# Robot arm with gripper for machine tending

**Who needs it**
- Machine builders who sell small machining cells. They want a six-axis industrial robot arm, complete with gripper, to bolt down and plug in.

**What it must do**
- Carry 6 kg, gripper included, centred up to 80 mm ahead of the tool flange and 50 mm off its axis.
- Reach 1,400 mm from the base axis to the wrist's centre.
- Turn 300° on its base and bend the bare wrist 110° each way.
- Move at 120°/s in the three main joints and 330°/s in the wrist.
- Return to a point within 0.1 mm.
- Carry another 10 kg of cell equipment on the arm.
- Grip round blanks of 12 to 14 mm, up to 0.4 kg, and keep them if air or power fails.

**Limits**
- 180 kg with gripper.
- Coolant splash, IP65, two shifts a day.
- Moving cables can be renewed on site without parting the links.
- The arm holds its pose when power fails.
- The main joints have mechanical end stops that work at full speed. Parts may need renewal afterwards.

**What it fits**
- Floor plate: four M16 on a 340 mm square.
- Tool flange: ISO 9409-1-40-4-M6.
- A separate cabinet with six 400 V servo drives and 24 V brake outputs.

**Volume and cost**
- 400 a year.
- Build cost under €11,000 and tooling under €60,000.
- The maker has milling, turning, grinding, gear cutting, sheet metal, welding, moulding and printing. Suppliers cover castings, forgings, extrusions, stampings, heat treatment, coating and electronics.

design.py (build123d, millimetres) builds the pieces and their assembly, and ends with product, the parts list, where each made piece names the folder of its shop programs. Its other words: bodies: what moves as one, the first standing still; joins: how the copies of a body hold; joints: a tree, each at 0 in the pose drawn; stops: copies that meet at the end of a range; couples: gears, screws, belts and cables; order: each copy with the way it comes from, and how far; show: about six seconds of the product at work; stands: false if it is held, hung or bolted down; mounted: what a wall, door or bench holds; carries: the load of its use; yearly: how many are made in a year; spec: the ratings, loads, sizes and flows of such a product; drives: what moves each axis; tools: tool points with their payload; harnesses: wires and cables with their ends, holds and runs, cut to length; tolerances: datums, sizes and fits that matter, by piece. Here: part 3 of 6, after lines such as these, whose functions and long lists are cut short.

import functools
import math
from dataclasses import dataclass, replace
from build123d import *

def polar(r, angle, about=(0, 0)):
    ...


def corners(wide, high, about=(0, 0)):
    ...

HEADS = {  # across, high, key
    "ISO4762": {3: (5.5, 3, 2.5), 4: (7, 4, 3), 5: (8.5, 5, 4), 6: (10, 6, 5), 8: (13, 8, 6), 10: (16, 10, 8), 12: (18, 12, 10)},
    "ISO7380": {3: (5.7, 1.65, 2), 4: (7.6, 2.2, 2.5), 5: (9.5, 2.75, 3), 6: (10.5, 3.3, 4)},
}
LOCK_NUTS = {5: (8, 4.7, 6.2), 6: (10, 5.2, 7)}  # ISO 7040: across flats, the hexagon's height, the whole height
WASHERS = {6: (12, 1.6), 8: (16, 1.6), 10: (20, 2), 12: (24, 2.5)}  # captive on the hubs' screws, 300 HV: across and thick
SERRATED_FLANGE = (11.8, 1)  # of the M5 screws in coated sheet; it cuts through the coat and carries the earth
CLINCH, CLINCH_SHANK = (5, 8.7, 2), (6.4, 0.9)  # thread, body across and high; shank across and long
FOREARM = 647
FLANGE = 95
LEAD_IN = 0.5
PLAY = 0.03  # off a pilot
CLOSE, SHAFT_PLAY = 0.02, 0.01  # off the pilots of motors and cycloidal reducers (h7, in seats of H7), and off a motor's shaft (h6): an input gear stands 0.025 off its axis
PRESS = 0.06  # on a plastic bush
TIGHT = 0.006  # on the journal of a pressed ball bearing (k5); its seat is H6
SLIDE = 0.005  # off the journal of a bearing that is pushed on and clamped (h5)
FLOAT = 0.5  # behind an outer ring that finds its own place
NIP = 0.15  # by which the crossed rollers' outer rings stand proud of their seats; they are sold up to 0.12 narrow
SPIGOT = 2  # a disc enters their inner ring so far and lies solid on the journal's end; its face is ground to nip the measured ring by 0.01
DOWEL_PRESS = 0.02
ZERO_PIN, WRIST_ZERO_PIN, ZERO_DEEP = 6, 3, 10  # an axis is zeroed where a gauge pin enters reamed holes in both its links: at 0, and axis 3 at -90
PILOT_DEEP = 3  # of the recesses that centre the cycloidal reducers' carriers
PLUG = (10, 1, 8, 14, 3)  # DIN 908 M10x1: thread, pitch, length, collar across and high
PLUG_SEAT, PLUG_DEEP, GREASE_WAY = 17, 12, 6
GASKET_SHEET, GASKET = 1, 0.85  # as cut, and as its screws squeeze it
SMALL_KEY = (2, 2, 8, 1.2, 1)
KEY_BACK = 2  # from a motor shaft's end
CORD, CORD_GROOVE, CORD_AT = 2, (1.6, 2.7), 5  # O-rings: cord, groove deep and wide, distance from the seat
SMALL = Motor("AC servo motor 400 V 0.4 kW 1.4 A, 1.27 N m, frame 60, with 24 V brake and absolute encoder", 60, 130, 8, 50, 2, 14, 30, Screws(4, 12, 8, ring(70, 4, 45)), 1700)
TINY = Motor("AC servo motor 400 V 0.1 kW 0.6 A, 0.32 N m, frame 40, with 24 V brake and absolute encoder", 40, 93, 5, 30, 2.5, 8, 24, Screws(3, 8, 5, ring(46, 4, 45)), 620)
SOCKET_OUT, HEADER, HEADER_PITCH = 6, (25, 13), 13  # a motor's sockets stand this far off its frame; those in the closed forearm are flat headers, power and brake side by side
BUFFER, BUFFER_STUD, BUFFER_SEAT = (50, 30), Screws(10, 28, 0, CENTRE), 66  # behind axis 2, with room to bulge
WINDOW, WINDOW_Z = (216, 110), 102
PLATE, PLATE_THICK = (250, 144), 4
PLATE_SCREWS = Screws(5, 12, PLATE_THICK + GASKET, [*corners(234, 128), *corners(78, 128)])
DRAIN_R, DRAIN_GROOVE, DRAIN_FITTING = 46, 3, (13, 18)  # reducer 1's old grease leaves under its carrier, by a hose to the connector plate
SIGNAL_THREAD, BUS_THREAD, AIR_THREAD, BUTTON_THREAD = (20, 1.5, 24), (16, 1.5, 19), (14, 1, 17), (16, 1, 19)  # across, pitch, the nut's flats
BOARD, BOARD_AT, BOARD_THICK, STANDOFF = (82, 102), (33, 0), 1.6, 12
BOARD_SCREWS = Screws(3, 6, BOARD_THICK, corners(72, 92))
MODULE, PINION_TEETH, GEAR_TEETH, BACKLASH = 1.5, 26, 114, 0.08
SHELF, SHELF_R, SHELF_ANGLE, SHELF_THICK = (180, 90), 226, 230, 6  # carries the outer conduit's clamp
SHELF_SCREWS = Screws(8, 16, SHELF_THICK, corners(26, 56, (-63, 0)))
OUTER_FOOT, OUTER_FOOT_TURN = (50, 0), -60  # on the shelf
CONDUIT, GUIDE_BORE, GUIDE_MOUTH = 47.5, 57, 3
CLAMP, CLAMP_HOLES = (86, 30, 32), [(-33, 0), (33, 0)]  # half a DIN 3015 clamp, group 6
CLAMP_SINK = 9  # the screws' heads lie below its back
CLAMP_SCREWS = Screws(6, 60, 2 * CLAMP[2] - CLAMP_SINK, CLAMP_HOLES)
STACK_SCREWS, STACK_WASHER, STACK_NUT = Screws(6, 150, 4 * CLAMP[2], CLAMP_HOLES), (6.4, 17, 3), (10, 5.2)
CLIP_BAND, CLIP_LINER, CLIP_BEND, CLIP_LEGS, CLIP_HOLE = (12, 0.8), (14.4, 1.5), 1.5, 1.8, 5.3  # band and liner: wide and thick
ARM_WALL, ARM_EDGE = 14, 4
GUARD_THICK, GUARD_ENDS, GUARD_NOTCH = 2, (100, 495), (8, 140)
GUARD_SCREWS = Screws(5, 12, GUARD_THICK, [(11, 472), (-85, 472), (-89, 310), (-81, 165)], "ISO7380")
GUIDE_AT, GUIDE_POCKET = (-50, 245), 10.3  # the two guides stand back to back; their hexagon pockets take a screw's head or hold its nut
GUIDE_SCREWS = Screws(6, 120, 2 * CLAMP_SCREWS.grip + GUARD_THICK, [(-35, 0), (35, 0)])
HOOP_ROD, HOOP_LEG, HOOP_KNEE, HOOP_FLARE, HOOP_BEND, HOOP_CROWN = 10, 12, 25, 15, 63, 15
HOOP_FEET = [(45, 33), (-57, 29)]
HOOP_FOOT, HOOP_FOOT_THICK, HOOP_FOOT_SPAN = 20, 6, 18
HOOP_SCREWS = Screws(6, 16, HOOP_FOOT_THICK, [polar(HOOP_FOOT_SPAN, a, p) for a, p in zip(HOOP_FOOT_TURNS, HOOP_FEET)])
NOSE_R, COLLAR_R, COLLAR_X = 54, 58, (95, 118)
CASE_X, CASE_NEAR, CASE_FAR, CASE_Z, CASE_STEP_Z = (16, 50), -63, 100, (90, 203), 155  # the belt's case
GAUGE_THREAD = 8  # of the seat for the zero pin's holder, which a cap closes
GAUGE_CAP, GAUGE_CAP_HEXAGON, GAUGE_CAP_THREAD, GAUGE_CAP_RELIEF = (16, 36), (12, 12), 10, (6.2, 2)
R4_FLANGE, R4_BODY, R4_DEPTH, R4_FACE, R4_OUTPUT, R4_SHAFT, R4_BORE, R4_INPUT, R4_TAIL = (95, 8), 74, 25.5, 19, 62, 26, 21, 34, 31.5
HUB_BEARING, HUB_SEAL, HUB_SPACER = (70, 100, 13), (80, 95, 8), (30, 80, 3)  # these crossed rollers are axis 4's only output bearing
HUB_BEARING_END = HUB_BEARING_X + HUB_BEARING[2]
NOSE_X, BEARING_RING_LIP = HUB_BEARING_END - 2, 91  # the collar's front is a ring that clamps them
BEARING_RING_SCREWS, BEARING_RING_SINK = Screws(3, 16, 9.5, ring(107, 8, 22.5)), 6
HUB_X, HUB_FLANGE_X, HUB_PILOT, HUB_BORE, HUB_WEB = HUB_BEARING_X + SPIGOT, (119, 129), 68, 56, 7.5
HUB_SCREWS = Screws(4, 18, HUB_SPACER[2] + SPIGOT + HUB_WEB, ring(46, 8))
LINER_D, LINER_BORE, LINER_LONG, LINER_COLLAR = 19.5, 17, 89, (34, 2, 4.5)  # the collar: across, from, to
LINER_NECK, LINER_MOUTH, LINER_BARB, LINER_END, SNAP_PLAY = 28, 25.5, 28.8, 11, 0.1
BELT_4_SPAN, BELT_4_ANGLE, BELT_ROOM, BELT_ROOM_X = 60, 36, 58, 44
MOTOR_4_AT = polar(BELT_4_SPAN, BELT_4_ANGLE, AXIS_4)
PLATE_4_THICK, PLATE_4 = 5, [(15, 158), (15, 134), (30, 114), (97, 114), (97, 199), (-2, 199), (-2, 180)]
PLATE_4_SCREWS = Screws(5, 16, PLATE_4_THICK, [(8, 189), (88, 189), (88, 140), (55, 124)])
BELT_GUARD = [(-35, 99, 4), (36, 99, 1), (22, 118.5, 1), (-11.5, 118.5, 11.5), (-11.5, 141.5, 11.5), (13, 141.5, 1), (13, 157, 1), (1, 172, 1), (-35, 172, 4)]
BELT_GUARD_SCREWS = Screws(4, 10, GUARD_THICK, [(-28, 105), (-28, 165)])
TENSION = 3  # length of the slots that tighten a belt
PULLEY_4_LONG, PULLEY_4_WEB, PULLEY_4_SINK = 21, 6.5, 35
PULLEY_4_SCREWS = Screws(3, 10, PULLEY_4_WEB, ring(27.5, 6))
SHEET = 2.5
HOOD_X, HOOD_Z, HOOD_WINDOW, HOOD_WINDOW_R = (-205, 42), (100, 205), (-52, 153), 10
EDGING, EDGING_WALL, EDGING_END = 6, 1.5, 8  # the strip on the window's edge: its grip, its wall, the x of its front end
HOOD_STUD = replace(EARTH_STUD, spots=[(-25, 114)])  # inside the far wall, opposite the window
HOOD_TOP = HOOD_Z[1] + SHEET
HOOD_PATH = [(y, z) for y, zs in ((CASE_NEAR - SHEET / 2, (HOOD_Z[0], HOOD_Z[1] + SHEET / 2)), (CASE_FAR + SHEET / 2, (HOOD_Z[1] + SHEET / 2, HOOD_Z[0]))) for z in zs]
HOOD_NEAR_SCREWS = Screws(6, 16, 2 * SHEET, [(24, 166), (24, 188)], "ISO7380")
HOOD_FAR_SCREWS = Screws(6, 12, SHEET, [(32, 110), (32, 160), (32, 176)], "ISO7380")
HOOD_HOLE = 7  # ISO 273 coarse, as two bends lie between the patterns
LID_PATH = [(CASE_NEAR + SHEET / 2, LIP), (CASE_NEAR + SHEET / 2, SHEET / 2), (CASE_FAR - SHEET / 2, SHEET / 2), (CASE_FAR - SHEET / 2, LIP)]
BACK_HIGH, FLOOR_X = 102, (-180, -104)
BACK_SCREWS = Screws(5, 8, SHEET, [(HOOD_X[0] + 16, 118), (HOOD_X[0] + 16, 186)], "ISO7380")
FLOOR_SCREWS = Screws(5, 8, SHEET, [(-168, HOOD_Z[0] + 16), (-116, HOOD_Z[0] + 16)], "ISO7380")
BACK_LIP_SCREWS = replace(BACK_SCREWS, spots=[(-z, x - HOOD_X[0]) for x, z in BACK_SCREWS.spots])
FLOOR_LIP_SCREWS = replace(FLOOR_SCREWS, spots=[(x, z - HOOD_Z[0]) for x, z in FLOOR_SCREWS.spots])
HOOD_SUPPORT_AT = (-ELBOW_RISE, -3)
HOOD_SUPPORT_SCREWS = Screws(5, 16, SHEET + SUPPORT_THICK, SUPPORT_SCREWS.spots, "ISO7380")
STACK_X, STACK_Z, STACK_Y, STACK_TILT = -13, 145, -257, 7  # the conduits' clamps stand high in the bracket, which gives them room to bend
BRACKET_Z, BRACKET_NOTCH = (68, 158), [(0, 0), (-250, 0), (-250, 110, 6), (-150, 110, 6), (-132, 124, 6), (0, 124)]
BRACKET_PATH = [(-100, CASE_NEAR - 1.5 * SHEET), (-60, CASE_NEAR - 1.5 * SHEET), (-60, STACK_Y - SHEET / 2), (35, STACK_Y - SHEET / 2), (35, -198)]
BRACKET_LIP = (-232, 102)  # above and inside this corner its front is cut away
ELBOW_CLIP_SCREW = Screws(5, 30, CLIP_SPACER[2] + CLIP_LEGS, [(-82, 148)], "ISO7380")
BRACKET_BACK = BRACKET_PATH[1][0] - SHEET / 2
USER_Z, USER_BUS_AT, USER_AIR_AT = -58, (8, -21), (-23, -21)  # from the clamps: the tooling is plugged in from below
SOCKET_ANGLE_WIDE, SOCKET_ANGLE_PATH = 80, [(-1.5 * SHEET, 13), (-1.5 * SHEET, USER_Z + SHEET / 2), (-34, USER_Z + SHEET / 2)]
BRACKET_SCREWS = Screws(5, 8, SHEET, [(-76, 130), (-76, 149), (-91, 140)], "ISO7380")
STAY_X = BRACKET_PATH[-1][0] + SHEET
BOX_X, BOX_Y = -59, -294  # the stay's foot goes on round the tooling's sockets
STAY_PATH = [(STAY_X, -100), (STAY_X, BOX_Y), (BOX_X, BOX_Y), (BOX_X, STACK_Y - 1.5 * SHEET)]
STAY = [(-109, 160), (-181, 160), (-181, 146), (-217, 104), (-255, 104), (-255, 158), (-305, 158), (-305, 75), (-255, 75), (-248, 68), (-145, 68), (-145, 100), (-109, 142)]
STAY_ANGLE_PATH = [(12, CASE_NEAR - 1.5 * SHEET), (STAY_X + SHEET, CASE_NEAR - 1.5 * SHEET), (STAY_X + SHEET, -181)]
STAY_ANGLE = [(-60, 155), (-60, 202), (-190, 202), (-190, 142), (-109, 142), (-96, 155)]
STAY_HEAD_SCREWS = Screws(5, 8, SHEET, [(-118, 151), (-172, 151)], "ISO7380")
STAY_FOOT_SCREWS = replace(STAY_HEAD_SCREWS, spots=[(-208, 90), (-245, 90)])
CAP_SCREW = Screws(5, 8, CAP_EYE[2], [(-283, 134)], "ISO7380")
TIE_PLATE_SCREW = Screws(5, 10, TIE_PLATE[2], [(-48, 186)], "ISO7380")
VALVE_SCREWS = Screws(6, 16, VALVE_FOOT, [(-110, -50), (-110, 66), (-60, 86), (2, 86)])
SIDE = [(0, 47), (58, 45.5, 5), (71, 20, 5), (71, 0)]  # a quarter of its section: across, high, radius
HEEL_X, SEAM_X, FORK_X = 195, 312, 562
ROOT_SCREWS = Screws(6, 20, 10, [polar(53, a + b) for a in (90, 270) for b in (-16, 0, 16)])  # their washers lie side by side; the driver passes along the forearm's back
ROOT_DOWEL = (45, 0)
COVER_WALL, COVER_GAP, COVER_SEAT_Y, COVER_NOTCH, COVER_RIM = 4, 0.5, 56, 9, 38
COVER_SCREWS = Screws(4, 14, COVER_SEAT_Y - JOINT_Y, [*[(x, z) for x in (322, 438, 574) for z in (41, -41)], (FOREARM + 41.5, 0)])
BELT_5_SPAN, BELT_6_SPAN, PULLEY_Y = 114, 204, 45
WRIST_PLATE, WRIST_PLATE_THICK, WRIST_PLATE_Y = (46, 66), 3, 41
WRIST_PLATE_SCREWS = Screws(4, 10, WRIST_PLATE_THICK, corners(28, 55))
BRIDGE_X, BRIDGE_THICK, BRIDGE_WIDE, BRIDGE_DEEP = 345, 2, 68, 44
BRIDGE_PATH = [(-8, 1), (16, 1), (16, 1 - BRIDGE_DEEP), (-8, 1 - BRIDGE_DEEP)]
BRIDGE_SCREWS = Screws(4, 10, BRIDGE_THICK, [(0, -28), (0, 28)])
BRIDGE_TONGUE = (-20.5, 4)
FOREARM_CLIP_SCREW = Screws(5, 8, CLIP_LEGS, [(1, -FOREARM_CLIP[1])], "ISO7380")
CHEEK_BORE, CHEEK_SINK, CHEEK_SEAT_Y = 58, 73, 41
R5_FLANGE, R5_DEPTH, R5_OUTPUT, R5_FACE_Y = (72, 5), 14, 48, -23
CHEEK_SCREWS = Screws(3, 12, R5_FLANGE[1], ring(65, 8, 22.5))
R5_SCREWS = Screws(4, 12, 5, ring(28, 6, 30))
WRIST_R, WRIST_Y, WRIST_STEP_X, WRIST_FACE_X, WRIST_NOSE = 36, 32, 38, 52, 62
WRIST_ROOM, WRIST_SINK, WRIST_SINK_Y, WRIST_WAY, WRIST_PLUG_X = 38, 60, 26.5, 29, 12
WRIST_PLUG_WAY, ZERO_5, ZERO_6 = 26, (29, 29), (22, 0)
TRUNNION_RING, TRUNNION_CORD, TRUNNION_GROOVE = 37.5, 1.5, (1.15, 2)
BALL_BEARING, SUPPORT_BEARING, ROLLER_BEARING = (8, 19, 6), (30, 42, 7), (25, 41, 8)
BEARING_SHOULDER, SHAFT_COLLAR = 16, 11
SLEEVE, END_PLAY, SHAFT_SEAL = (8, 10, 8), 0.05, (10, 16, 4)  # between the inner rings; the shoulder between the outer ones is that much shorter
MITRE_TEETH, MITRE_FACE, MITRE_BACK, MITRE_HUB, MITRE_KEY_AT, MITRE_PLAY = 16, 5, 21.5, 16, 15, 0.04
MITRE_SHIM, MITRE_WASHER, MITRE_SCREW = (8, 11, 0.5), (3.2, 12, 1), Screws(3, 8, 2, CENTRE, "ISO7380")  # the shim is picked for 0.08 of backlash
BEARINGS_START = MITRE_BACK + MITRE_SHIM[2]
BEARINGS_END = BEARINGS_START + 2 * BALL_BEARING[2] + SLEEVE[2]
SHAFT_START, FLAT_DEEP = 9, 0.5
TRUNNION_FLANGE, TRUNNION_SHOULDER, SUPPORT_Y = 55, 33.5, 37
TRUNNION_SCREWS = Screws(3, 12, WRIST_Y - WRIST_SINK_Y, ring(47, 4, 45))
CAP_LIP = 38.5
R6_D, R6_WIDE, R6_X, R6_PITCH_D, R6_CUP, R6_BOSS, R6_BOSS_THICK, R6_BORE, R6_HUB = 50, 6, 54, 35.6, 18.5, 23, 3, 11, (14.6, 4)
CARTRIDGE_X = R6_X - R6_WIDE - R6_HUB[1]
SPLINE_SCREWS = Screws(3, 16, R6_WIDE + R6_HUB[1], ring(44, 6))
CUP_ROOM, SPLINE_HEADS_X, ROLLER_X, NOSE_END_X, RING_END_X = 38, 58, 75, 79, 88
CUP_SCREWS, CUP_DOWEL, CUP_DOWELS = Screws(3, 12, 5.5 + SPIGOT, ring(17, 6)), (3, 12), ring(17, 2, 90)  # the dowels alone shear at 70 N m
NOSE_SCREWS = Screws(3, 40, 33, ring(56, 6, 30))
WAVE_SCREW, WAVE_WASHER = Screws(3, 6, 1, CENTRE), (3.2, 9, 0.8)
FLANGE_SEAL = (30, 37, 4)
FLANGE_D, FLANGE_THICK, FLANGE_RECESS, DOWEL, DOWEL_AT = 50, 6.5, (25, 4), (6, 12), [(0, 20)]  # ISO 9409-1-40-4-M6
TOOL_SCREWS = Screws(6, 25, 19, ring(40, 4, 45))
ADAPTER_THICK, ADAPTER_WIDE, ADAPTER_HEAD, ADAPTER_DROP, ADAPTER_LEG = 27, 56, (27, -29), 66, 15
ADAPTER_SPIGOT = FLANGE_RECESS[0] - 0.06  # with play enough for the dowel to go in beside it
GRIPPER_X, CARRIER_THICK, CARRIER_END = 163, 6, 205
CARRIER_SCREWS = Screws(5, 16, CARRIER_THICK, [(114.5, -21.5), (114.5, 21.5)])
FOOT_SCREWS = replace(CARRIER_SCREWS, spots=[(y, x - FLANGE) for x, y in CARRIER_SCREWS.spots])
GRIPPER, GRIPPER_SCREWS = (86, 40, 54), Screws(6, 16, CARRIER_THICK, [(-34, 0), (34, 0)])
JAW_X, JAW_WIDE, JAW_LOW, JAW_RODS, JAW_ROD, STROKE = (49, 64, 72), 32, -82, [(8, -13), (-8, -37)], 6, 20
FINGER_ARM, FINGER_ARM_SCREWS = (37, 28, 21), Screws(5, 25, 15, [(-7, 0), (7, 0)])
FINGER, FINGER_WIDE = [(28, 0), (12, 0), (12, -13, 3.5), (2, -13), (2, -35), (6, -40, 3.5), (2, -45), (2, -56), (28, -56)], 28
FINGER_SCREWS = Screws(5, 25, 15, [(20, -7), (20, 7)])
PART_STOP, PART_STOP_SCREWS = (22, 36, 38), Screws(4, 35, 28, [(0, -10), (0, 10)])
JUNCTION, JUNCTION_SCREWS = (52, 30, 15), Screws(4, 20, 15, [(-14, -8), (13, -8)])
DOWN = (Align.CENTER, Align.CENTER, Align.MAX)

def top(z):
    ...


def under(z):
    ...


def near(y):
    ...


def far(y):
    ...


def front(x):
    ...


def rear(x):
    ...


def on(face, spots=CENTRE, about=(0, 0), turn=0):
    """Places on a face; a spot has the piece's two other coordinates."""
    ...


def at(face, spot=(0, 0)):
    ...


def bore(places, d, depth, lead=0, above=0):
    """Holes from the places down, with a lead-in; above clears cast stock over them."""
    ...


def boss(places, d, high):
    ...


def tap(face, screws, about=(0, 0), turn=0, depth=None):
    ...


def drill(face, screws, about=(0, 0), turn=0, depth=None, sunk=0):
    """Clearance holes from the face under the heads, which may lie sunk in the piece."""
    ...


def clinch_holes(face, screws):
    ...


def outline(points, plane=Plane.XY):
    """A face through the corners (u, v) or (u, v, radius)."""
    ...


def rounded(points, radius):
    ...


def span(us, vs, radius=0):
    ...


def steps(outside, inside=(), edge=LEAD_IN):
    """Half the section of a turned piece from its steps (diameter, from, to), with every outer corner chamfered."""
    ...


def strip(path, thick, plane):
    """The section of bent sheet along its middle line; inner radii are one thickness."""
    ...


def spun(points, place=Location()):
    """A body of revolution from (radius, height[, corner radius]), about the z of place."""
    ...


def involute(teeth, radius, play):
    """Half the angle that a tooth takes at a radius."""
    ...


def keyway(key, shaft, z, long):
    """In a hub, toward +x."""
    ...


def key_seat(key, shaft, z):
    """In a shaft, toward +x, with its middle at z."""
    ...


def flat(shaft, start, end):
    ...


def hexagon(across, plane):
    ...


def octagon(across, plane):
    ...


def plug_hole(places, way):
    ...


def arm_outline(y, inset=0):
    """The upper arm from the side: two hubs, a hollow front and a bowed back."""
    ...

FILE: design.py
def make_plate_gasket():
    with BuildPart() as gasket:
        extrude(outline(rounded(corners(*PLATE), 6)), amount=GASKET)
        extrude(outline(rounded(corners(*WINDOW), 6)), amount=GASKET, mode=Mode.SUBTRACT)
        drill(top(GASKET), PLATE_SCREWS)
    return gasket.part


def make_base_board():
    with BuildPart() as board:
        extrude(outline(corners(*BOARD)), amount=BOARD_THICK)
        bore(on(top(BOARD_THICK), BOARD_SCREWS.spots), BOARD_SCREWS.d + 0.2, BOARD_THICK)
    return board.part


def make_clamp_shelf():
    with BuildPart() as shelf:
        extrude(outline(rounded(corners(*SHELF), 12)), amount=SHELF_THICK)
        drill(top(SHELF_THICK), SHELF_SCREWS)
        tap(top(SHELF_THICK), CLAMP_SCREWS, OUTER_FOOT, OUTER_FOOT_TURN)
    return shelf.part


# Upper arm
def make_arm_guard():
    with BuildPart() as guard:
        extrude(arm_outline(0, ARM_WALL - 5.4), amount=GUARD_THICK, dir=(0, -1, 0))
        ends = [(-200, GUARD_NOTCH[1]), (*GUARD_NOTCH, 25), (GUARD_NOTCH[0] + 14, GUARD_ENDS[0], 3), (200, GUARD_ENDS[0]), (200, GUARD_ENDS[1]), (-200, GUARD_ENDS[1])]
        extrude(outline(ends, near(0)), amount=2 * GUARD_THICK, both=True, mode=Mode.INTERSECT)
        drill(near(-GUARD_THICK), GUARD_SCREWS)
        drill(near(-GUARD_THICK), GUIDE_SCREWS, GUIDE_AT)
    return guard.part


HOOP_WIDE = math.dist(*HOOP_FEET)
HOOP_SLANT = ((HOOP_BEND + HOOP_KNEE) * math.cos(math.radians(HOOP_FLARE)) - HOOP_KNEE - (HOOP_WIDE - HOOP_CROWN) / 2) / math.sin(math.radians(HOOP_FLARE))
# each bend's radius and angle, and the straight after it
HOOP_RUNS = [(HOOP_KNEE, HOOP_FLARE, HOOP_SLANT), (HOOP_BEND, -90 - HOOP_FLARE, HOOP_CROWN), (HOOP_BEND, -90 - HOOP_FLARE, HOOP_SLANT), (HOOP_KNEE, HOOP_FLARE, HOOP_LEG)]


def make_conduit_hoop():
    with BuildPart() as hoop:
        with BuildLine(mode=Mode.PRIVATE) as path:
            straight = Line((0, 0), (0, HOOP_LEG))
            for radius, angle, long in HOOP_RUNS:
                bend = JernArc(straight @ 1, straight % 1, radius, angle)
                straight = Line(bend @ 1, bend @ 1 + (bend % 1) * long)
        with BuildSketch():
            Circle(HOOP_ROD / 2)
        sweep(path=Plane.XZ * path.wire())
    return hoop.part


def make_hoop_foot():
    with BuildPart() as foot:
        extrude(outline(span((-HOOP_FOOT / 2, HOOP_FOOT_SPAN + HOOP_FOOT / 2), (-HOOP_FOOT / 2, HOOP_FOOT / 2), HOOP_FOOT / 2)), amount=HOOP_FOOT_THICK)
        bore(at(top(HOOP_FOOT_THICK)), HOOP_ROD + 0.3, HOOP_FOOT_THICK)
        bore(at(top(HOOP_FOOT_THICK), (HOOP_FOOT_SPAN, 0)), HOOP_SCREWS.hole, HOOP_FOOT_THICK)
    return foot.part


# Axis 4
def make_forearm_hub():
    """z = 0 is its rear face. Its screws clamp hub, spacer and the reducer's output face to face."""
    flange, shoulder = [x - HUB_X for x in HUB_FLANGE_X], HUB_BEARING_END - HUB_X
    end = flange[1] + PILOT_DEEP
    with BuildPart() as hub:
        revolve(steps([(HUB_BEARING[0] - SLIDE, 0, shoulder), (HUB_SEAL[0], shoulder, flange[0]), (2 * COLLAR_R, *flange), (HUB_PILOT - PLAY, flange[1], end)],
                      [(LINER_COLLAR[0], 0, LINER_COLLAR[2]), (LINER_NECK - 2, LINER_COLLAR[2], HUB_WEB), (HUB_BORE, HUB_WEB, end)], 0.8))
        bore(at(under(LINER_COLLAR[2])), LINER_NECK, HUB_WEB, LEAD_IN)  # its far edge stays sharp for the liner's barb
        drill(top(HUB_WEB), HUB_SCREWS)
        tap(top(flange[1]), ROOT_SCREWS, depth=flange[1] - flange[0])
        bore(at(top(flange[1]), ROOT_DOWEL), DOWEL[0] - DOWEL_PRESS, flange[1] - flange[0])
    return hub.part


def make_hub_spacer():
    """Its recess centres the reducer's output, which lies on z = 0; its rim holds the bearing's inner ring against the hub's shoulder."""
    inner, outer, thick = HUB_SPACER
    end = thick + SPIGOT
    with BuildPart() as spacer:
        revolve(steps([(outer, -PILOT_DEEP, thick), (HUB_BEARING[0] - SLIDE, thick, end)], [(R4_OUTPUT, -PILOT_DEEP, 0), (inner, 0, end)]))
        drill(top(end), HUB_SCREWS, depth=end)
    return spacer.part


def make_bearing_ring():
    """z runs along axis 4, from axis 3."""
    start, seal, end = NOSE_X + NIP, COLLAR_X[1] - HUB_SEAL[2], COLLAR_X[1]
    seat = top(NOSE_X + BEARING_RING_SCREWS.grip)
    with BuildPart() as clamp:
        revolve(steps([(2 * COLLAR_R, start, end)], [(HUB_BEARING[1], start, HUB_BEARING_END), (BEARING_RING_LIP, HUB_BEARING_END, seal), (HUB_SEAL[1], seal, end)], 0.4))
        drill(seat, BEARING_RING_SCREWS)
        bore(on(seat, BEARING_RING_SCREWS.spots), BEARING_RING_SINK, 0, above=end)
    return clamp.part


LINER_GROOVE = (LINER_NECK - SNAP_PLAY, LINER_COLLAR[2], HUB_WEB + SNAP_PLAY)


def undercut(d, start, end):
    revolve(outline(span((d / 2, d), (start, end)), Plane.XZ), mode=Mode.SUBTRACT)


def liner_blank():
    collar, start, end = LINER_COLLAR
    tube, way, barb, mouth, edge = LINER_D / 2, LINER_BORE / 2, LINER_BARB / 2, LINER_MOUTH / 2, 0.4
    return spun([(way + edge, -LINER_LONG), (tube - edge, -LINER_LONG), (tube, edge - LINER_LONG), (tube, start), (collar / 2 - edge, start), ((collar + PRESS) / 2, start + edge), ((collar + PRESS) / 2, end - edge),
                 (collar / 2 - edge, end), (barb, end), (barb, LINER_GROOVE[2] + edge), (LINER_NECK / 2 - edge / 2, LINER_END - edge / 2), (LINER_NECK / 2 - edge, LINER_END),
                 (mouth + edge / 2, LINER_END), (mouth, LINER_END - edge / 2), (mouth, end + edge), (way, start + 1), (way, edge - LINER_LONG)])


def make_cable_liner():
    """z = 0 lies on the hub's rear face. Its collar is pressed into the hub, and the barb on its thin mouth snaps over the hub's web."""
    with BuildPart() as liner:
        add(liner_blank())
        undercut(*LINER_GROOVE)
    return liner.part


def gauge_cap_blank():
    return Solid.revolve(steps([(GAUGE_THREAD, -GAUGE_CAP_THREAD, 0), (GAUGE_CAP[0], 0, GAUGE_CAP[1])], edge=0.8), 360, Axis.Z)


def make_gauge_cap():
    across, high = GAUGE_CAP_HEXAGON
    with BuildPart() as cap:
        add(gauge_cap_blank())
        undercut(GAUGE_CAP_RELIEF[0], -GAUGE_CAP_RELIEF[1], 0)
        with BuildSketch():
            Circle(GAUGE_CAP[0])
            RegularPolygon(across / 2, 6, major_radius=False, mode=Mode.SUBTRACT)
        extrude(amount=high, mode=Mode.SUBTRACT)
    return cap.part


@dataclass
class Toothing:
    """A round-tooth belt and its pulleys."""

    pitch: float
    teeth: int
    wide: float
    tip: float
    groove: tuple  # depth, mouth, bottom, radius
    back: float
    land: float
    tooth: list
    hub: tuple  # across, long
    flange: tuple  # across, thick
    face: float
    bore: float
    screw: tuple  # thread, length

    @property
    def middle(self):
        return self.hub[1] + self.flange[1] + self.face / 2


HTD_3M = Toothing(3, 24, 9, 22.16, (1.28, 2, 1.84, 0.88), 0.8, 0.38, [(0.35, 1.15), (0.65, 0.94), (0.88, 0.55), (1, 0)], (16, 7.5), (26, 1.2), 10.3, 8, (4, 4))
HTD_5M = Toothing(5, 30, 15, 46.6, (2.16, 3.25, 3.05, 1.48), 1.17, 0.57, [(0.58, 1.94), (1.07, 1.61), (1.44, 0.97), (1.6, 0)], (33, 8), (50, 1.5), 17, 14, (5, 6))


def grooves(toothing, z, long):
    deep, mouth, bottom, radius = toothing.groove
    r = toothing.tip / 2
    groove = outline([(r + 0.3, mouth / 2), (r - deep, bottom / 2, radius), (r - deep, -bottom / 2, radius), (r + 0.3, -mouth / 2)], top(z))
    extrude([Rot(0, 0, 90 + 360 * (k + 0.5) / toothing.teeth) * groove for k in range(toothing.teeth)], amount=long, mode=Mode.SUBTRACT)


def pulley_bar(start, long):
    with BuildPart(mode=Mode.PRIVATE) as bar:
        boss(at(top(start)), HTD_5M.tip, long)
        grooves(HTD_5M, start, long)
    return bar.part


def make_hollow_pulley():
    """Bored from stock pulley bar; z = 0 lies on the reducer's input end."""
    end = top(PULLEY_4_LONG - PILOT_DEEP)
    with BuildPart() as pulley:
        add(pulley_bar(-PILOT_DEEP, PULLEY_4_LONG))
        bore(at(under(-PILOT_DEEP)), R4_INPUT, PILOT_DEEP, 0.3)
        bore(at(end), PULLEY_4_SINK, PULLEY_4_LONG - PILOT_DEEP - PULLEY_4_WEB, 0.3)
        bore(at(end), R4_BORE, PULLEY_4_LONG)
        drill(top(PULLEY_4_WEB), PULLEY_4_SCREWS)
    return pulley.part


def slots(screws, z, turn):
    with BuildSketch(top(z)) as holes:
        with Locations(*screws.spots):
            SlotCenterToCenter(TENSION, screws.hole, rotation=turn)
    extrude(holes.sketch, amount=-screws.grip, mode=Mode.SUBTRACT)

def make_motor_4_plate():
    """In the elbow's y and z."""
    with BuildPart() as plate:
        extrude(outline(rounded(PLATE_4, 5)), amount=PLATE_4_THICK)
        bore(at(top(PLATE_4_THICK), MOTOR_4_AT), SMALL.pilot + 0.3, PLATE_4_THICK)
        tap(top(PLATE_4_THICK), SMALL.screws, MOTOR_4_AT)
        slots(PLATE_4_SCREWS, PLATE_4_THICK, BELT_4_ANGLE)
    return plate.part


def make_belt_guard():
    """Closes the belt's case beside the motor's plate; its slot goes round the cable liner."""
    with BuildPart() as guard:
        extrude(outline(BELT_GUARD), amount=GUARD_THICK)
        drill(top(GUARD_THICK), BELT_GUARD_SCREWS)
    return guard.part


def make_wrist_motor_plate():
    with BuildPart() as plate:
        extrude(outline(rounded(corners(*WRIST_PLATE), 5)), amount=WRIST_PLATE_THICK)
        bore(at(top(WRIST_PLATE_THICK)), TINY.pilot + 0.3, WRIST_PLATE_THICK)
        tap(top(WRIST_PLATE_THICK), TINY.screws)
        slots(WRIST_PLATE_SCREWS, WRIST_PLATE_THICK, 0)
    return plate.part


def make_motor_hood():
    """In the elbow's coordinates."""
    with BuildPart() as hood:
        extrude(strip(HOOD_PATH, SHEET, front(HOOD_X[0])), amount=HOOD_X[1] - HOOD_X[0])
        sides = near(CASE_NEAR - SHEET), far(CASE_FAR + SHEET)
        extrude(outline(span((HOOD_WINDOW[0], 100), (0, HOOD_WINDOW[1]), HOOD_WINDOW_R), sides[0]), amount=-SHEET, mode=Mode.SUBTRACT)
        bore(on(sides[0], HOOD_NEAR_SCREWS.spots) + on(sides[1], HOOD_FAR_SCREWS.spots), HOOD_HOLE, SHEET)
        clinch_holes(sides[0], BRACKET_SCREWS)
        clinch_holes(sides[1], HOOD_STUD)
        for side in sides:
            drill(side, BACK_SCREWS)
            drill(side, FLOOR_SCREWS)
        drill(top(HOOD_TOP), VALVE_SCREWS)  # the four M6 for the forearm's extra load
    return hood.part


def hood_lid(ends, screws):
    """The back or floor of the hood: a channel along x whose lips stand up inside the hood's sides."""
    with BuildPart() as lid:
        extrude(strip(LID_PATH, SHEET, front(ends[0])), amount=ends[1] - ends[0])
        for side in (near(CASE_NEAR), far(CASE_FAR)):
            clinch_holes(side, screws)
    return lid.part


def make_hood_back():
    with BuildPart() as back:
        add(hood_lid((-HOOD_Z[0] - BACK_HIGH, -HOOD_Z[0]), BACK_LIP_SCREWS))
        drill(top(SHEET), HOOD_SUPPORT_SCREWS, HOOD_SUPPORT_AT, 90)
        bore(on(top(SHEET), TIE_PLATE_SCREW.spots, turn=90), CLINCH_SHANK[0], SHEET)
    return back.part


def make_hood_floor():
    return hood_lid(FLOOR_X, FLOOR_LIP_SCREWS)


def make_conduit_bracket():
    with BuildPart() as bracket:
        extrude(strip(BRACKET_PATH, SHEET, top(BRACKET_Z[0])), amount=BRACKET_Z[1] - BRACKET_Z[0])
        wall = front(STACK_X)
        extrude(outline(BRACKET_NOTCH, wall), amount=-200, mode=Mode.SUBTRACT)  # the conduits and the upper arm's hub pass here
        drill(near(CASE_NEAR - 2 * SHEET), BRACKET_SCREWS)
        drill(near(STACK_Y - SHEET), STACK_SCREWS, (STACK_X, STACK_Z), -STACK_TILT, SHEET)
        clinch_holes(rear(BRACKET_BACK), ELBOW_CLIP_SCREW)
        extrude(outline(span((BRACKET_LIP[0], 0), (BRACKET_LIP[1], HOOD_TOP), 6), wall), amount=100, mode=Mode.SUBTRACT)
        clinch_holes(front(STAY_X - SHEET / 2), STAY_FOOT_SCREWS)
    return bracket.part


def make_conduit_stay():
    with BuildPart() as stay:
        extrude(strip(STAY_PATH, SHEET, top(0)), amount=HOOD_TOP)
        extrude(outline(rounded(STAY, 3), front(0)), amount=2 * BOX_X, both=True, mode=Mode.INTERSECT)
        clinch_holes(front(STAY_X + SHEET / 2), STAY_HEAD_SCREWS)
        clinch_holes(rear(BOX_X - SHEET / 2), CAP_SCREW)
        drill(front(STAY_X + SHEET / 2), STAY_FOOT_SCREWS)
    return stay.part


def make_socket_angle():
    """The clamps' screws hold it on the bracket; its zero lies between them."""
    with BuildPart() as angle:
        extrude(strip(SOCKET_ANGLE_PATH, SHEET, front(0)), amount=SOCKET_ANGLE_WIDE / 2, both=True)
        drill(near(-2 * SHEET), STACK_SCREWS, turn=-STACK_TILT, depth=SHEET)
        for spot, thread in ((USER_BUS_AT, BUS_THREAD), (USER_AIR_AT, AIR_THREAD)):
            bore(at(under(USER_Z), spot), thread[0] + 0.3, SHEET)
    return angle.part


def make_stay_angle():
    with BuildPart() as angle:
        extrude(strip(STAY_ANGLE_PATH, SHEET, top(0)), amount=HOOD_TOP)
        extrude(outline(STAY_ANGLE, front(0)), amount=2 * STAY_X, mode=Mode.INTERSECT)
        drill(near(CASE_NEAR - 2 * SHEET), HOOD_NEAR_SCREWS)
        drill(front(STAY_X + 1.5 * SHEET), STAY_HEAD_SCREWS)
    return angle.part


# Forearm and wrist
def make_cover_gasket():
    with BuildPart() as gasket:
        for start, r, mode in ((SEAM_X + COVER_GAP, SIDE[1][1], Mode.ADD), (SEAM_X + COVER_GAP + COVER_WALL + 1, COVER_RIM - 1, Mode.SUBTRACT)):
            extrude(outline([(start, -r), (FOREARM + r, -r, r), (FOREARM + r, r, r), (start, r)]), amount=GASKET, mode=mode)
        drill(top(GASKET), COVER_SCREWS)
    return gasket.part


def make_wire_bridge():
    """A strap across the forearm's window, with a tongue whose foot lies along axis 4 and carries the harness's clip."""
    with BuildPart() as bridge:
        extrude(strip(BRIDGE_PATH, BRIDGE_THICK, near(0)), amount=BRIDGE_WIDE / 2, both=True)
        for edge, out in zip(BRIDGE_TONGUE, (-BRIDGE_WIDE, BRIDGE_WIDE)):
            extrude(outline(span((-BRIDGE_PATH[0][0], 40), (edge, out), 1)), amount=80, both=True, mode=Mode.SUBTRACT)
            extrude(outline(span((-40, 40), (edge, out)), top(-BRIDGE_DEEP)), amount=BRIDGE_DEEP / 2, mode=Mode.SUBTRACT)
        drill(top(BRIDGE_THICK), BRIDGE_SCREWS)
        clinch_holes(under(-BRIDGE_DEEP), FOREARM_CLIP_SCREW)
    return bridge.part


WRIST_PLUGS = [at(face, (WRIST_PLUG_X, 0)) for face in (top(WRIST_R), under(-WRIST_R))]


def make_wrist_body():
    with BuildPart() as body:
        extrude(outline([(WRIST_STEP_X, -WRIST_R), (WRIST_STEP_X, WRIST_R), (-WRIST_R, WRIST_R, WRIST_R), (-WRIST_R, -WRIST_R, WRIST_R)], near(0)), amount=WRIST_Y, both=True)
        boss(at(front(WRIST_STEP_X)), WRIST_NOSE, WRIST_FACE_X - WRIST_STEP_X)
        # reducer 5's side
        bore(at(near(-WRIST_Y)), WRIST_SINK, WRIST_Y - WRIST_SINK_Y, LEAD_IN)
        bore(at(near(-WRIST_SINK_Y)), R5_OUTPUT, WRIST_SINK_Y + R5_FACE_Y, LEAD_IN)
        drill(near(R5_FACE_Y), R5_SCREWS)
        # the trunnion's side
        bore(at(far(WRIST_Y)), WRIST_SINK, WRIST_Y - WRIST_SINK_Y, LEAD_IN)
        bore(at(far(WRIST_SINK_Y)), WRIST_ROOM, WRIST_SINK_Y - R5_FACE_Y - R5_SCREWS.grip)
        bore(at(far(WRIST_SINK_Y)), WRIST_ROOM + 2 * TRUNNION_GROOVE[0], TRUNNION_GROOVE[1], 0.3)
        tap(far(WRIST_SINK_Y), TRUNNION_SCREWS)
        bore(at(far(WRIST_Y), ZERO_5), WRIST_ZERO_PIN, ZERO_DEEP / 2)
        plug_hole(WRIST_PLUGS, WRIST_PLUG_WAY)
        # axis 6: one bore centres cartridge and circular spline
        bore(at(front(WRIST_FACE_X)), R6_D, WRIST_FACE_X - CARTRIDGE_X, LEAD_IN)
        bore(at(front(CARTRIDGE_X)), WRIST_WAY, CARTRIDGE_X - SHAFT_START)
        tap(front(CARTRIDGE_X), SPLINE_SCREWS)
        tap(front(WRIST_FACE_X), NOSE_SCREWS)
    return body.part


SUPPORT_END = SUPPORT_Y + SUPPORT_BEARING[2]


def bearing_bores(end):
    """Two seats with a shoulder between them."""
    _, d, wide = BALL_BEARING
    shoulder = BEARINGS_START + wide, BEARINGS_END - wide - END_PLAY
    return [(d, BEARINGS_START, shoulder[0]), (BEARING_SHOULDER, *shoulder), (d, shoulder[1], end)]


# The wrist's turned pieces have z from the wrist's centre
def make_trunnion():
    with BuildPart() as trunnion:
        revolve(steps([(WRIST_ROOM - PLAY, BEARINGS_START, WRIST_SINK_Y), (TRUNNION_FLANGE, WRIST_SINK_Y, WRIST_Y), (TRUNNION_SHOULDER, WRIST_Y, SUPPORT_Y), (SUPPORT_BEARING[0] + TIGHT, SUPPORT_Y, SUPPORT_END)],
                      bearing_bores(SUPPORT_END), 0.3))
        drill(top(WRIST_Y), TRUNNION_SCREWS)
    return trunnion.part


def make_support_cap():
    start, end = SUPPORT_Y - 1, CHEEK_SEAT_Y + R5_FLANGE[1]
    with BuildPart() as cap:
        revolve(steps([(CHEEK_BORE - PLAY, start, CHEEK_SEAT_Y), (R5_FLANGE[0], CHEEK_SEAT_Y, end)], [(SUPPORT_BEARING[1], start, SUPPORT_END + FLOAT), (CAP_LIP, SUPPORT_END + FLOAT, end)]))
        drill(top(end), CHEEK_SCREWS)
    return cap.part


MITRE_R = MODULE * MITRE_TEETH / 2
MITRE_CONE = MITRE_R * math.sqrt(2)
MITRE_ROOT = 1.2 * MODULE


def mitre_gap():
    """Half a tooth gap on the back cone: (height over the pitch line, half width), from the root to past the tip."""
    teeth = MITRE_TEETH * math.sqrt(2)
    base = MITRE_CONE * math.cos(math.radians(20))
    flank = [polar(r, 180 / teeth - involute(teeth, r, MITRE_PLAY)) for r in (base, MITRE_CONE - 0.3, MITRE_CONE + 0.4, MITRE_CONE + 1.1, MITRE_CONE + MODULE + 0.3)]
    return [(-MITRE_ROOT, flank[0][1])] + [(u - MITRE_CONE, v) for u, v in flank]


def mitre_point(share, height):
    """Radius and z of a point at a share of the cone distance."""
    return share * (MITRE_R + height / math.sqrt(2)), share * (MITRE_R - height / math.sqrt(2))


def mitre_section():
    toe, r = 1 - MITRE_FACE / MITRE_CONE, BALL_BEARING[0] / 2
    tip, heel = mitre_point(toe, MODULE), mitre_point(1, -2 * MODULE)
    return [(r, tip[1]), tip, mitre_point(1, MODULE), heel, (MITRE_HUB / 2, heel[1]), (MITRE_HUB / 2, MITRE_BACK - 1), (SHAFT_COLLAR / 2, MITRE_BACK - 1), (SHAFT_COLLAR / 2, MITRE_BACK), (r + 0.3, MITRE_BACK), (r, MITRE_BACK - 0.3)]


MITRE_FRONT = mitre_section()[0][1]


def make_mitre_gear():
    gap = mitre_gap()
    gap += [(h, -w) for h, w in gap[::-1]]
    ends = [Wire.make_polygon([(mitre_point(share, h)[0], share * w, mitre_point(share, h)[1]) for h, w in gap]) for share in (0.55, 1.1)]
    with BuildPart() as gear:
        revolve(outline(mitre_section(), Plane.XZ))
        with PolarLocations(0, MITRE_TEETH):
            add(Solid.make_loft(ends, ruled=True), mode=Mode.SUBTRACT)
        keyway(SMALL_KEY, BALL_BEARING[0], 0, MITRE_BACK)
    return gear.part


CROSS_SHAFT, INPUT_SHAFT = (PULLEY_Y, PULLEY_Y + HTD_3M.hub[1] + HTD_3M.face + 2), (CARTRIDGE_X, R6_X - 0.2)  # where the collar ends, and the shaft


def mitre_shaft_blank(collar, end):
    d = BALL_BEARING[0] - SLIDE
    return Solid.revolve(steps([(d, SHAFT_START, BEARINGS_END), (SHAFT_COLLAR, BEARINGS_END, collar), (d, collar, end)], edge=0.3), 360, Axis.Z)


def mitre_shaft(collar, end):
    """A screw in its end clamps gear, shim, inner rings and sleeve against the collar."""
    add(mitre_shaft_blank(collar, end))
    key_seat(SMALL_KEY, BALL_BEARING[0], MITRE_KEY_AT)
    tap(under(SHAFT_START), MITRE_SCREW)


def make_cross_shaft():
    with BuildPart() as shaft:
        mitre_shaft(*CROSS_SHAFT)
        flat(BALL_BEARING[0], PULLEY_Y + 1, CROSS_SHAFT[1])
    return shaft.part


WAVE_KEY_X = R6_X - 5


def make_input_shaft():
    with BuildPart() as shaft:
        mitre_shaft(*INPUT_SHAFT)
        key_seat(SMALL_KEY, BALL_BEARING[0], WAVE_KEY_X)
        tap(top(INPUT_SHAFT[1]), WAVE_SCREW)
    return shaft.part


def make_bearing_cartridge():
    end = R6_X - R6_WIDE
    with BuildPart() as cartridge:
        revolve(steps([(WRIST_WAY - 1, BEARINGS_START, CARTRIDGE_X), (R6_D - PLAY, CARTRIDGE_X, end)], [*bearing_bores(end - 1), (CUP_ROOM - 1, end - 1, end)], 0.3))
        drill(under(CARTRIDGE_X), SPLINE_SCREWS)
    return cartridge.part


def make_wrist_nose():
    """Centred by the circular spline. Its rims are too narrow for O-rings and take flange sealant."""
    with BuildPart() as nose:
        revolve(steps([(WRIST_NOSE, WRIST_FACE_X, NOSE_END_X)], [(R6_D, WRIST_FACE_X, SPLINE_HEADS_X), (CUP_ROOM, SPLINE_HEADS_X, ROLLER_X), (ROLLER_BEARING[1], ROLLER_X, NOSE_END_X)], 0.4))
        drill(top(NOSE_END_X), NOSE_SCREWS)
    return nose.part


ROLLER_END = ROLLER_X + ROLLER_BEARING[2]
RING_X, JOURNAL_X = NOSE_END_X + NIP, ROLLER_X + SPIGOT


def make_clamp_ring():
    seat = top(WRIST_FACE_X + NOSE_SCREWS.grip)
    with BuildPart() as clamp:
        revolve(steps([(WRIST_NOSE, RING_X, RING_END_X)], [(ROLLER_BEARING[1], RING_X, ROLLER_END), (FLANGE_SEAL[1], ROLLER_END, RING_END_X)], 0.4))
        drill(seat, NOSE_SCREWS)
        with BuildSketch(seat):
            for x, y in NOSE_SCREWS.spots:
                SlotCenterPoint((1.2 * x, 1.2 * y), (x, y), NOSE_SCREWS.sink)
        extrude(amount=RING_END_X, mode=Mode.SUBTRACT)
        bore(at(top(RING_END_X), ZERO_6), WRIST_ZERO_PIN, WRIST_ZERO_PIN)
    return clamp.part


def make_clamp_disc():
    """The cup's screws clamp flexspline, disc and tool flange face to face; its rim holds the bearing's inner ring."""
    start = R6_X + R6_CUP
    with BuildPart() as disc:
        revolve(steps([(R6_BORE - PLAY, start - 2.5, start), (FLANGE_SEAL[0], start, ROLLER_X), (ROLLER_BEARING[0] - SLIDE, ROLLER_X, JOURNAL_X)], edge=0.3))
        drill(top(JOURNAL_X), CUP_SCREWS)
        bore(on(top(JOURNAL_X), CUP_DOWELS), CUP_DOWEL[0], JOURNAL_X - start)
    return disc.part


def make_tool_flange():
    back = FLANGE - FLANGE_THICK
    with BuildPart() as flange:
        revolve(steps([(ROLLER_BEARING[0], JOURNAL_X, ROLLER_END), (FLANGE_SEAL[0], ROLLER_END, back), (FLANGE_D - PLAY, back, FLANGE)], edge=0.4))
        bore(at(top(FLANGE)), *FLANGE_RECESS, 0.4)
        tap(under(JOURNAL_X), CUP_SCREWS)
        bore(on(under(JOURNAL_X), CUP_DOWELS), CUP_DOWEL[0] - DOWEL_PRESS, CUP_DOWEL[1] / 2)
        bore(at(top(FLANGE), ZERO_6), WRIST_ZERO_PIN, FLANGE_THICK)
        tap(top(FLANGE), TOOL_SCREWS, depth=FLANGE_THICK)
        bore(on(top(FLANGE), DOWEL_AT), DOWEL[0], FLANGE_THICK)
    return flange.part


# Tooling
def make_tool_adapter():
    """z = 0 lies on the flange; the leg hangs along -y."""
    head, (high, low), leg = ADAPTER_THICK, ADAPTER_HEAD, ADAPTER_THICK - ADAPTER_LEG
    with BuildPart() as adapter:
        extrude(outline([(high, 0), (high, head), (-ADAPTER_DROP, head), (-ADAPTER_DROP, leg), (low, leg), (low, 0)], front(0)), amount=ADAPTER_WIDE / 2, both=True)
        revolve(steps([(ADAPTER_SPIGOT, -PILOT_DEEP, 2)]))
        drill(top(TOOL_SCREWS.grip), TOOL_SCREWS, sunk=head)
        bore(on(under(0), DOWEL_AT), DOWEL[0] - DOWEL_PRESS, head)
        tap(near(-ADAPTER_DROP), FOOT_SCREWS)
    return adapter.part


def make_gripper_plate():
    with BuildPart() as plate:
        extrude(outline(span((FLANGE + ADAPTER_THICK - ADAPTER_LEG, CARRIER_END), (-ADAPTER_WIDE / 2, ADAPTER_WIDE / 2), 1)), amount=CARRIER_THICK)
        drill(top(CARRIER_THICK), CARRIER_SCREWS)
        drill(top(CARRIER_THICK), GRIPPER_SCREWS, (GRIPPER_X, 0))
        tap(top(CARRIER_THICK), JUNCTION_SCREWS, (GRIPPER_X, 0))
    return plate.part


def make_finger_arm():
    """x from the gripper's middle, z from the finger's top."""
    long, wide, high = FINGER_ARM
    with BuildPart() as arm:
        extrude(outline(span((JAW_X[0] - long, JAW_X[0]), (-wide / 2, wide / 2), 1)), amount=high)
        drill(top(FINGER_SCREWS.grip), FINGER_SCREWS, sunk=high)
        tap(front(JAW_X[0]), FINGER_ARM_SCREWS, (0, high / 2))
    return arm.part


def make_finger():
    with BuildPart() as finger:
        extrude(outline(FINGER, near(0)), amount=FINGER_WIDE / 2, both=True)
        tap(top(0), FINGER_SCREWS)
    return finger.part


def make_part_stop():
    with BuildPart() as stop:
        extrude(outline(rounded(corners(*PART_STOP[:2]), 2)), amount=PART_STOP[2])
        drill(top(PART_STOP_SCREWS.grip), PART_STOP_SCREWS, sunk=PART_STOP[2])
    return stop.part


# Bought: standard parts
@functools.cache
def make_screw(kind, d, length):
    across, high, key = HEADS[kind][d]
    head = [(across / 2, high - d / 10), (across / 2 - d / 10, high)] if kind == "ISO4762" else [(across / 2, 0.15 * high), (0.45 * across, 0.4 * high), (0.2 * across + 0.2, high)]
    with BuildPart() as screw:
        revolve(outline([(0, -length), (0.4 * d, -length), (d / 2, d / 10 - length), (d / 2, 0), (across / 2, 0), *head, (0, high)], Plane.XZ))
        extrude(hexagon(key, top(high)), amount=-0.55 * high, mode=Mode.SUBTRACT)
    return screw.part


def make_washer_screw(pattern):
    across, thick = WASHERS[pattern.d]
    with BuildPart() as screw:
        add(make_screw(pattern.kind, pattern.d, pattern.length))
        Cylinder(across / 2, thick, align=DOWN)  # the washer is drawn in one with it
    return screw.part


def make_serrated_screw(pattern):
    with BuildPart() as screw:
        add(make_screw(pattern.kind, pattern.d, pattern.length))
        boss(at(top(0)), *SERRATED_FLANGE)
    return screw.part


def make_nut(d, across, high):
    with BuildPart() as nut:
        extrude(hexagon(across, Plane.XY), amount=high)
        bore(at(top(high)), d, high)
    return nut.part


def make_lock_nut(d):
    across, high, whole = LOCK_NUTS[d]
    with BuildPart() as nut:
        add(make_nut(d, across, high))
        revolve(steps([(0.94 * across, high, whole)], [(d + 0.1, high, whole)], 0))
    return nut.part


def make_clinch_nut():
    """z = 0 lies on the sheet."""
    (d, across, high), (shank, long) = CLINCH, CLINCH_SHANK
    with BuildPart() as nut:
        revolve(steps([(shank, -long, 0), (across, 0, high)], [(d, -long, high)], 0))
    return nut.part


def make_ring(inner, outer, wide, edge=0):
    with BuildPart() as plain:
        revolve(steps([(outer, 0, wide)], [(inner, 0, wide)], edge))
    return plain.part


def race(bearing):
    """The diameter at which a bearing's rings part."""
    return 11.5 if bearing == BALL_BEARING else (bearing[0] + bearing[1]) / 2 - 1


@functools.cache
def make_inner_ring(bearing):
    return make_ring(bearing[0], race(bearing), bearing[2], 0.3)


@functools.cache
def make_outer_ring(bearing):
    return make_ring(race(bearing) + 0.1, *bearing[1:], 0.3)


def make_lip_seal(shaft, outer, wide):
    r, h = shaft / 2, (outer - shaft) / 2
    section = [(0.88, 0), (1, 0.1), (1, 0.9), (0.88, 1), (0.72, 1), (0.72, 0.3), (0.3, 0.3), (0.3, 0.9), (0.15, 0.9), (0, 0.72), (0, 0.66), (0.15, 0.3), (0.15, 0)]
    with BuildPart() as seal:
        revolve(outline([(r + a * h, b * wide) for a, b in section], Plane.XZ))
    return seal.part


def o_ring_bore(pilot):
    return pilot - 3.5


def make_o_ring(inner, thick=CORD):
    with BuildPart() as cord:
        Torus((inner + thick) / 2, thick / 2)
    return cord.part


def cord_groove(pilot, z):
    revolve(outline(span((o_ring_bore(pilot) / 2 + 0.15, pilot), (z - CORD_GROOVE[1] / 2, z + CORD_GROOVE[1] / 2)), Plane.XZ), mode=Mode.SUBTRACT)


def make_key(key):
    """As it lies toward +x from the bottom of its seat."""
    with BuildPart() as parallel:
        extrude(outline(rounded(corners(key[0], key[2]), key[0] / 2), front(0)), amount=key[1])
    return parallel.part


@functools.cache
def make_dowel(d, long):
    with BuildPart() as pin:
        revolve(steps([(d, 0, long)], edge=d / 10))
    return pin.part


def make_buffer():
    (across, high), stud = BUFFER, BUFFER_STUD
    with BuildPart() as buffer:
        revolve(outline([(0, -stud.length), (stud.d / 2, -stud.length), (stud.d / 2, 0), (across / 2, 0), (across / 2, high, 3), (0, high)], Plane.XZ))
    return buffer.part


def make_grommet(hole, collar, long, opening):
    """z = 0 lies on the bore's mouth; a thin lip closes round the harness."""
    with BuildPart() as grommet:
        revolve(steps([(hole, -long, 0), (collar, 0, 2)], [(hole - 5, -long, 0.5), (opening, 0.5, 2)]))
    return grommet.part


def make_edge_strip():
    """In the elbow's coordinates, as it lies on the hood's window."""
    (x, z), low = HOOD_WINDOW, HOOD_Z[0]
    with BuildPart() as edging:
        for wall, mode in ((EDGING_WALL, Mode.ADD), (0, Mode.SUBTRACT)):
            band = [(x + wall, low), (x + wall, z - wall, HOOD_WINDOW_R - wall), (EDGING_END, z - wall), (EDGING_END, z + EDGING), (x - EDGING, z + EDGING, HOOD_WINDOW_R + EDGING), (x - EDGING, low)]
            extrude(outline(band, near(CASE_NEAR + wall)), amount=SHEET + 2 * wall, mode=mode)
    return edging.part


def clip_middle(clip):
    return clip[0] / 2 + CLIP_LINER[1] + CLIP_BAND[1]


def make_clip(clip):
    """Its legs lie on z = 0 and point toward +x; the bundle runs along y."""
    (wide, thick), middle = CLIP_BAND, clip_middle(clip)
    loop, bend, upper, tip = middle - thick / 2, CLIP_BEND + thick / 2, CLIP_LEGS - thick / 2, clip[1] + wide / 2
    fall = math.degrees(math.asin((middle - upper - bend) / (loop + bend)))
    knee = polar(loop + bend, -fall, (0, middle))
    with BuildPart() as band:
        with BuildLine(Plane.XZ) as path:
            Line((tip, thick / 2), (0, thick / 2))
            CenterArc((0, middle), loop, -90, -270 - fall)
            CenterArc(knee, bend, 180 - fall, 90 + fall)
            Line((knee[0], upper), (tip, upper))
        sweep(outline(span((-wide / 2, wide / 2), (0, thick)), front(tip)), path.wire())
        bore(at(top(CLIP_LEGS), (clip[1], 0)), CLIP_HOLE, CLIP_LEGS)
        fillet(band.edges().filter_by(Axis.Z).group_by(Axis.X)[-1], 0.4 * wide)
    return band.part


def make_clip_liner(clip):
    """A rubber channel that grips the band's edges."""
    (wide, thick), (over, cushion) = CLIP_BAND, CLIP_LINER
    half = [(over / 2, thick + cushion), (over / 2, -thick), (wide / 2 - 2, -thick), (wide / 2 - 2, -0.05), (wide / 2 + 0.05, -0.05), (wide / 2 + 0.05, thick + 0.05)]
    with BuildPart() as liner:
        revolve(outline(half + [(-y, z) for y, z in half[::-1]], front(0)), Axis((0, 0, clip_middle(clip)), (0, 1, 0)), clip[2])
        split(bisect_by=Plane.XY)
    return liner.part


def make_drain_fitting():
    across, high = DRAIN_FITTING
    with BuildPart() as fitting:
        revolve(steps([(PLUG[0], -PLUG[2], 0), (across - 0.5, 0, high)]))
        extrude(hexagon(across, Plane.XY), amount=high / 3)
        bore(at(top(high)), GREASE_WAY, high + PLUG[2])
    return fitting.part


def make_grease_plug():
    d, _, long, collar, high = PLUG
    with BuildPart() as plug:
        revolve(steps([(d, -long, 0), (collar, 0, high)]))
        extrude(hexagon(5, top(high)), amount=-5, mode=Mode.SUBTRACT)
    return plug.part

def clamp_half(d, mouth, screws):
    """z = 0 is its back."""
    with BuildPart() as half:
        extrude(outline(rounded(corners(*CLAMP[:2]), 6)), amount=CLAMP[2])
        bore([at(side, (0, CLAMP[2])) for side in (near(-CLAMP[1] / 2), far(CLAMP[1] / 2))], d, CLAMP[1], mouth)
        drill(under(CLAMP_SINK), screws)
    return half.part


def make_clamp_half():
    with BuildPart() as half:
        add(clamp_half(CONDUIT, 1, CLAMP_SCREWS))
        bore(on(under(0), CLAMP_HOLES), CLAMP_SCREWS.sink, CLAMP_SINK)
    return half.part


def make_guide_half():
    with BuildPart() as half:
        add(clamp_half(GUIDE_BORE, GUIDE_MOUTH, GUIDE_SCREWS))
        extrude([Pos(spot) * hexagon(GUIDE_POCKET, top(0)) for spot in GUIDE_SCREWS.spots], amount=CLAMP_SINK, mode=Mode.SUBTRACT)
    return half.part


# Bought: motors
def socket_heights(motor):
    """Of the power socket and of the encoder's; both look toward -x."""
    return (motor.brake_at + motor.encoder_at) / 2 + motor.frame / 5, (motor.encoder_at - motor.length) / 2 + motor.frame / 20


def motor_socket(motor, z):
    place = at(rear(2 - motor.frame / 2), (0, z))
    if motor == TINY:
        extrude(place * outline(rounded(corners(*HEADER), 1)), amount=SOCKET_OUT + 2)
    else:
        boss(place, round(motor.frame / 6 + 7), SOCKET_OUT + 2)


def make_motor_stator(motor):
    with BuildPart() as stator:
        extrude(outline(rounded(corners(motor.frame, motor.frame), motor.frame / 12)), amount=-motor.flange)
        extrude(octagon(motor.frame - 1, Plane.XY), amount=motor.encoder_at)
        revolve(steps([(motor.pilot - CLOSE, -1, motor.pilot_high)]))
        if motor.pilot_high > CORD_AT:
            cord_groove(motor.pilot, motor.pilot_high / 2)
        motor_socket(motor, socket_heights(motor)[0])
        bore(at(top(motor.pilot_high)), motor.shaft + 6.1, motor.length)  # its bearings are not drawn
        bore(at(top(-motor.flange)), 0.55 * motor.frame, -motor.brake_at - 2 * motor.flange)
        bore(at(top(motor.brake_at)), 0.8 * motor.frame, motor.length)
        drill(under(-motor.flange), motor.screws)
    return stator.part


def key_middle(motor, key):
    return motor.shaft_long - KEY_BACK - key[2] / 2
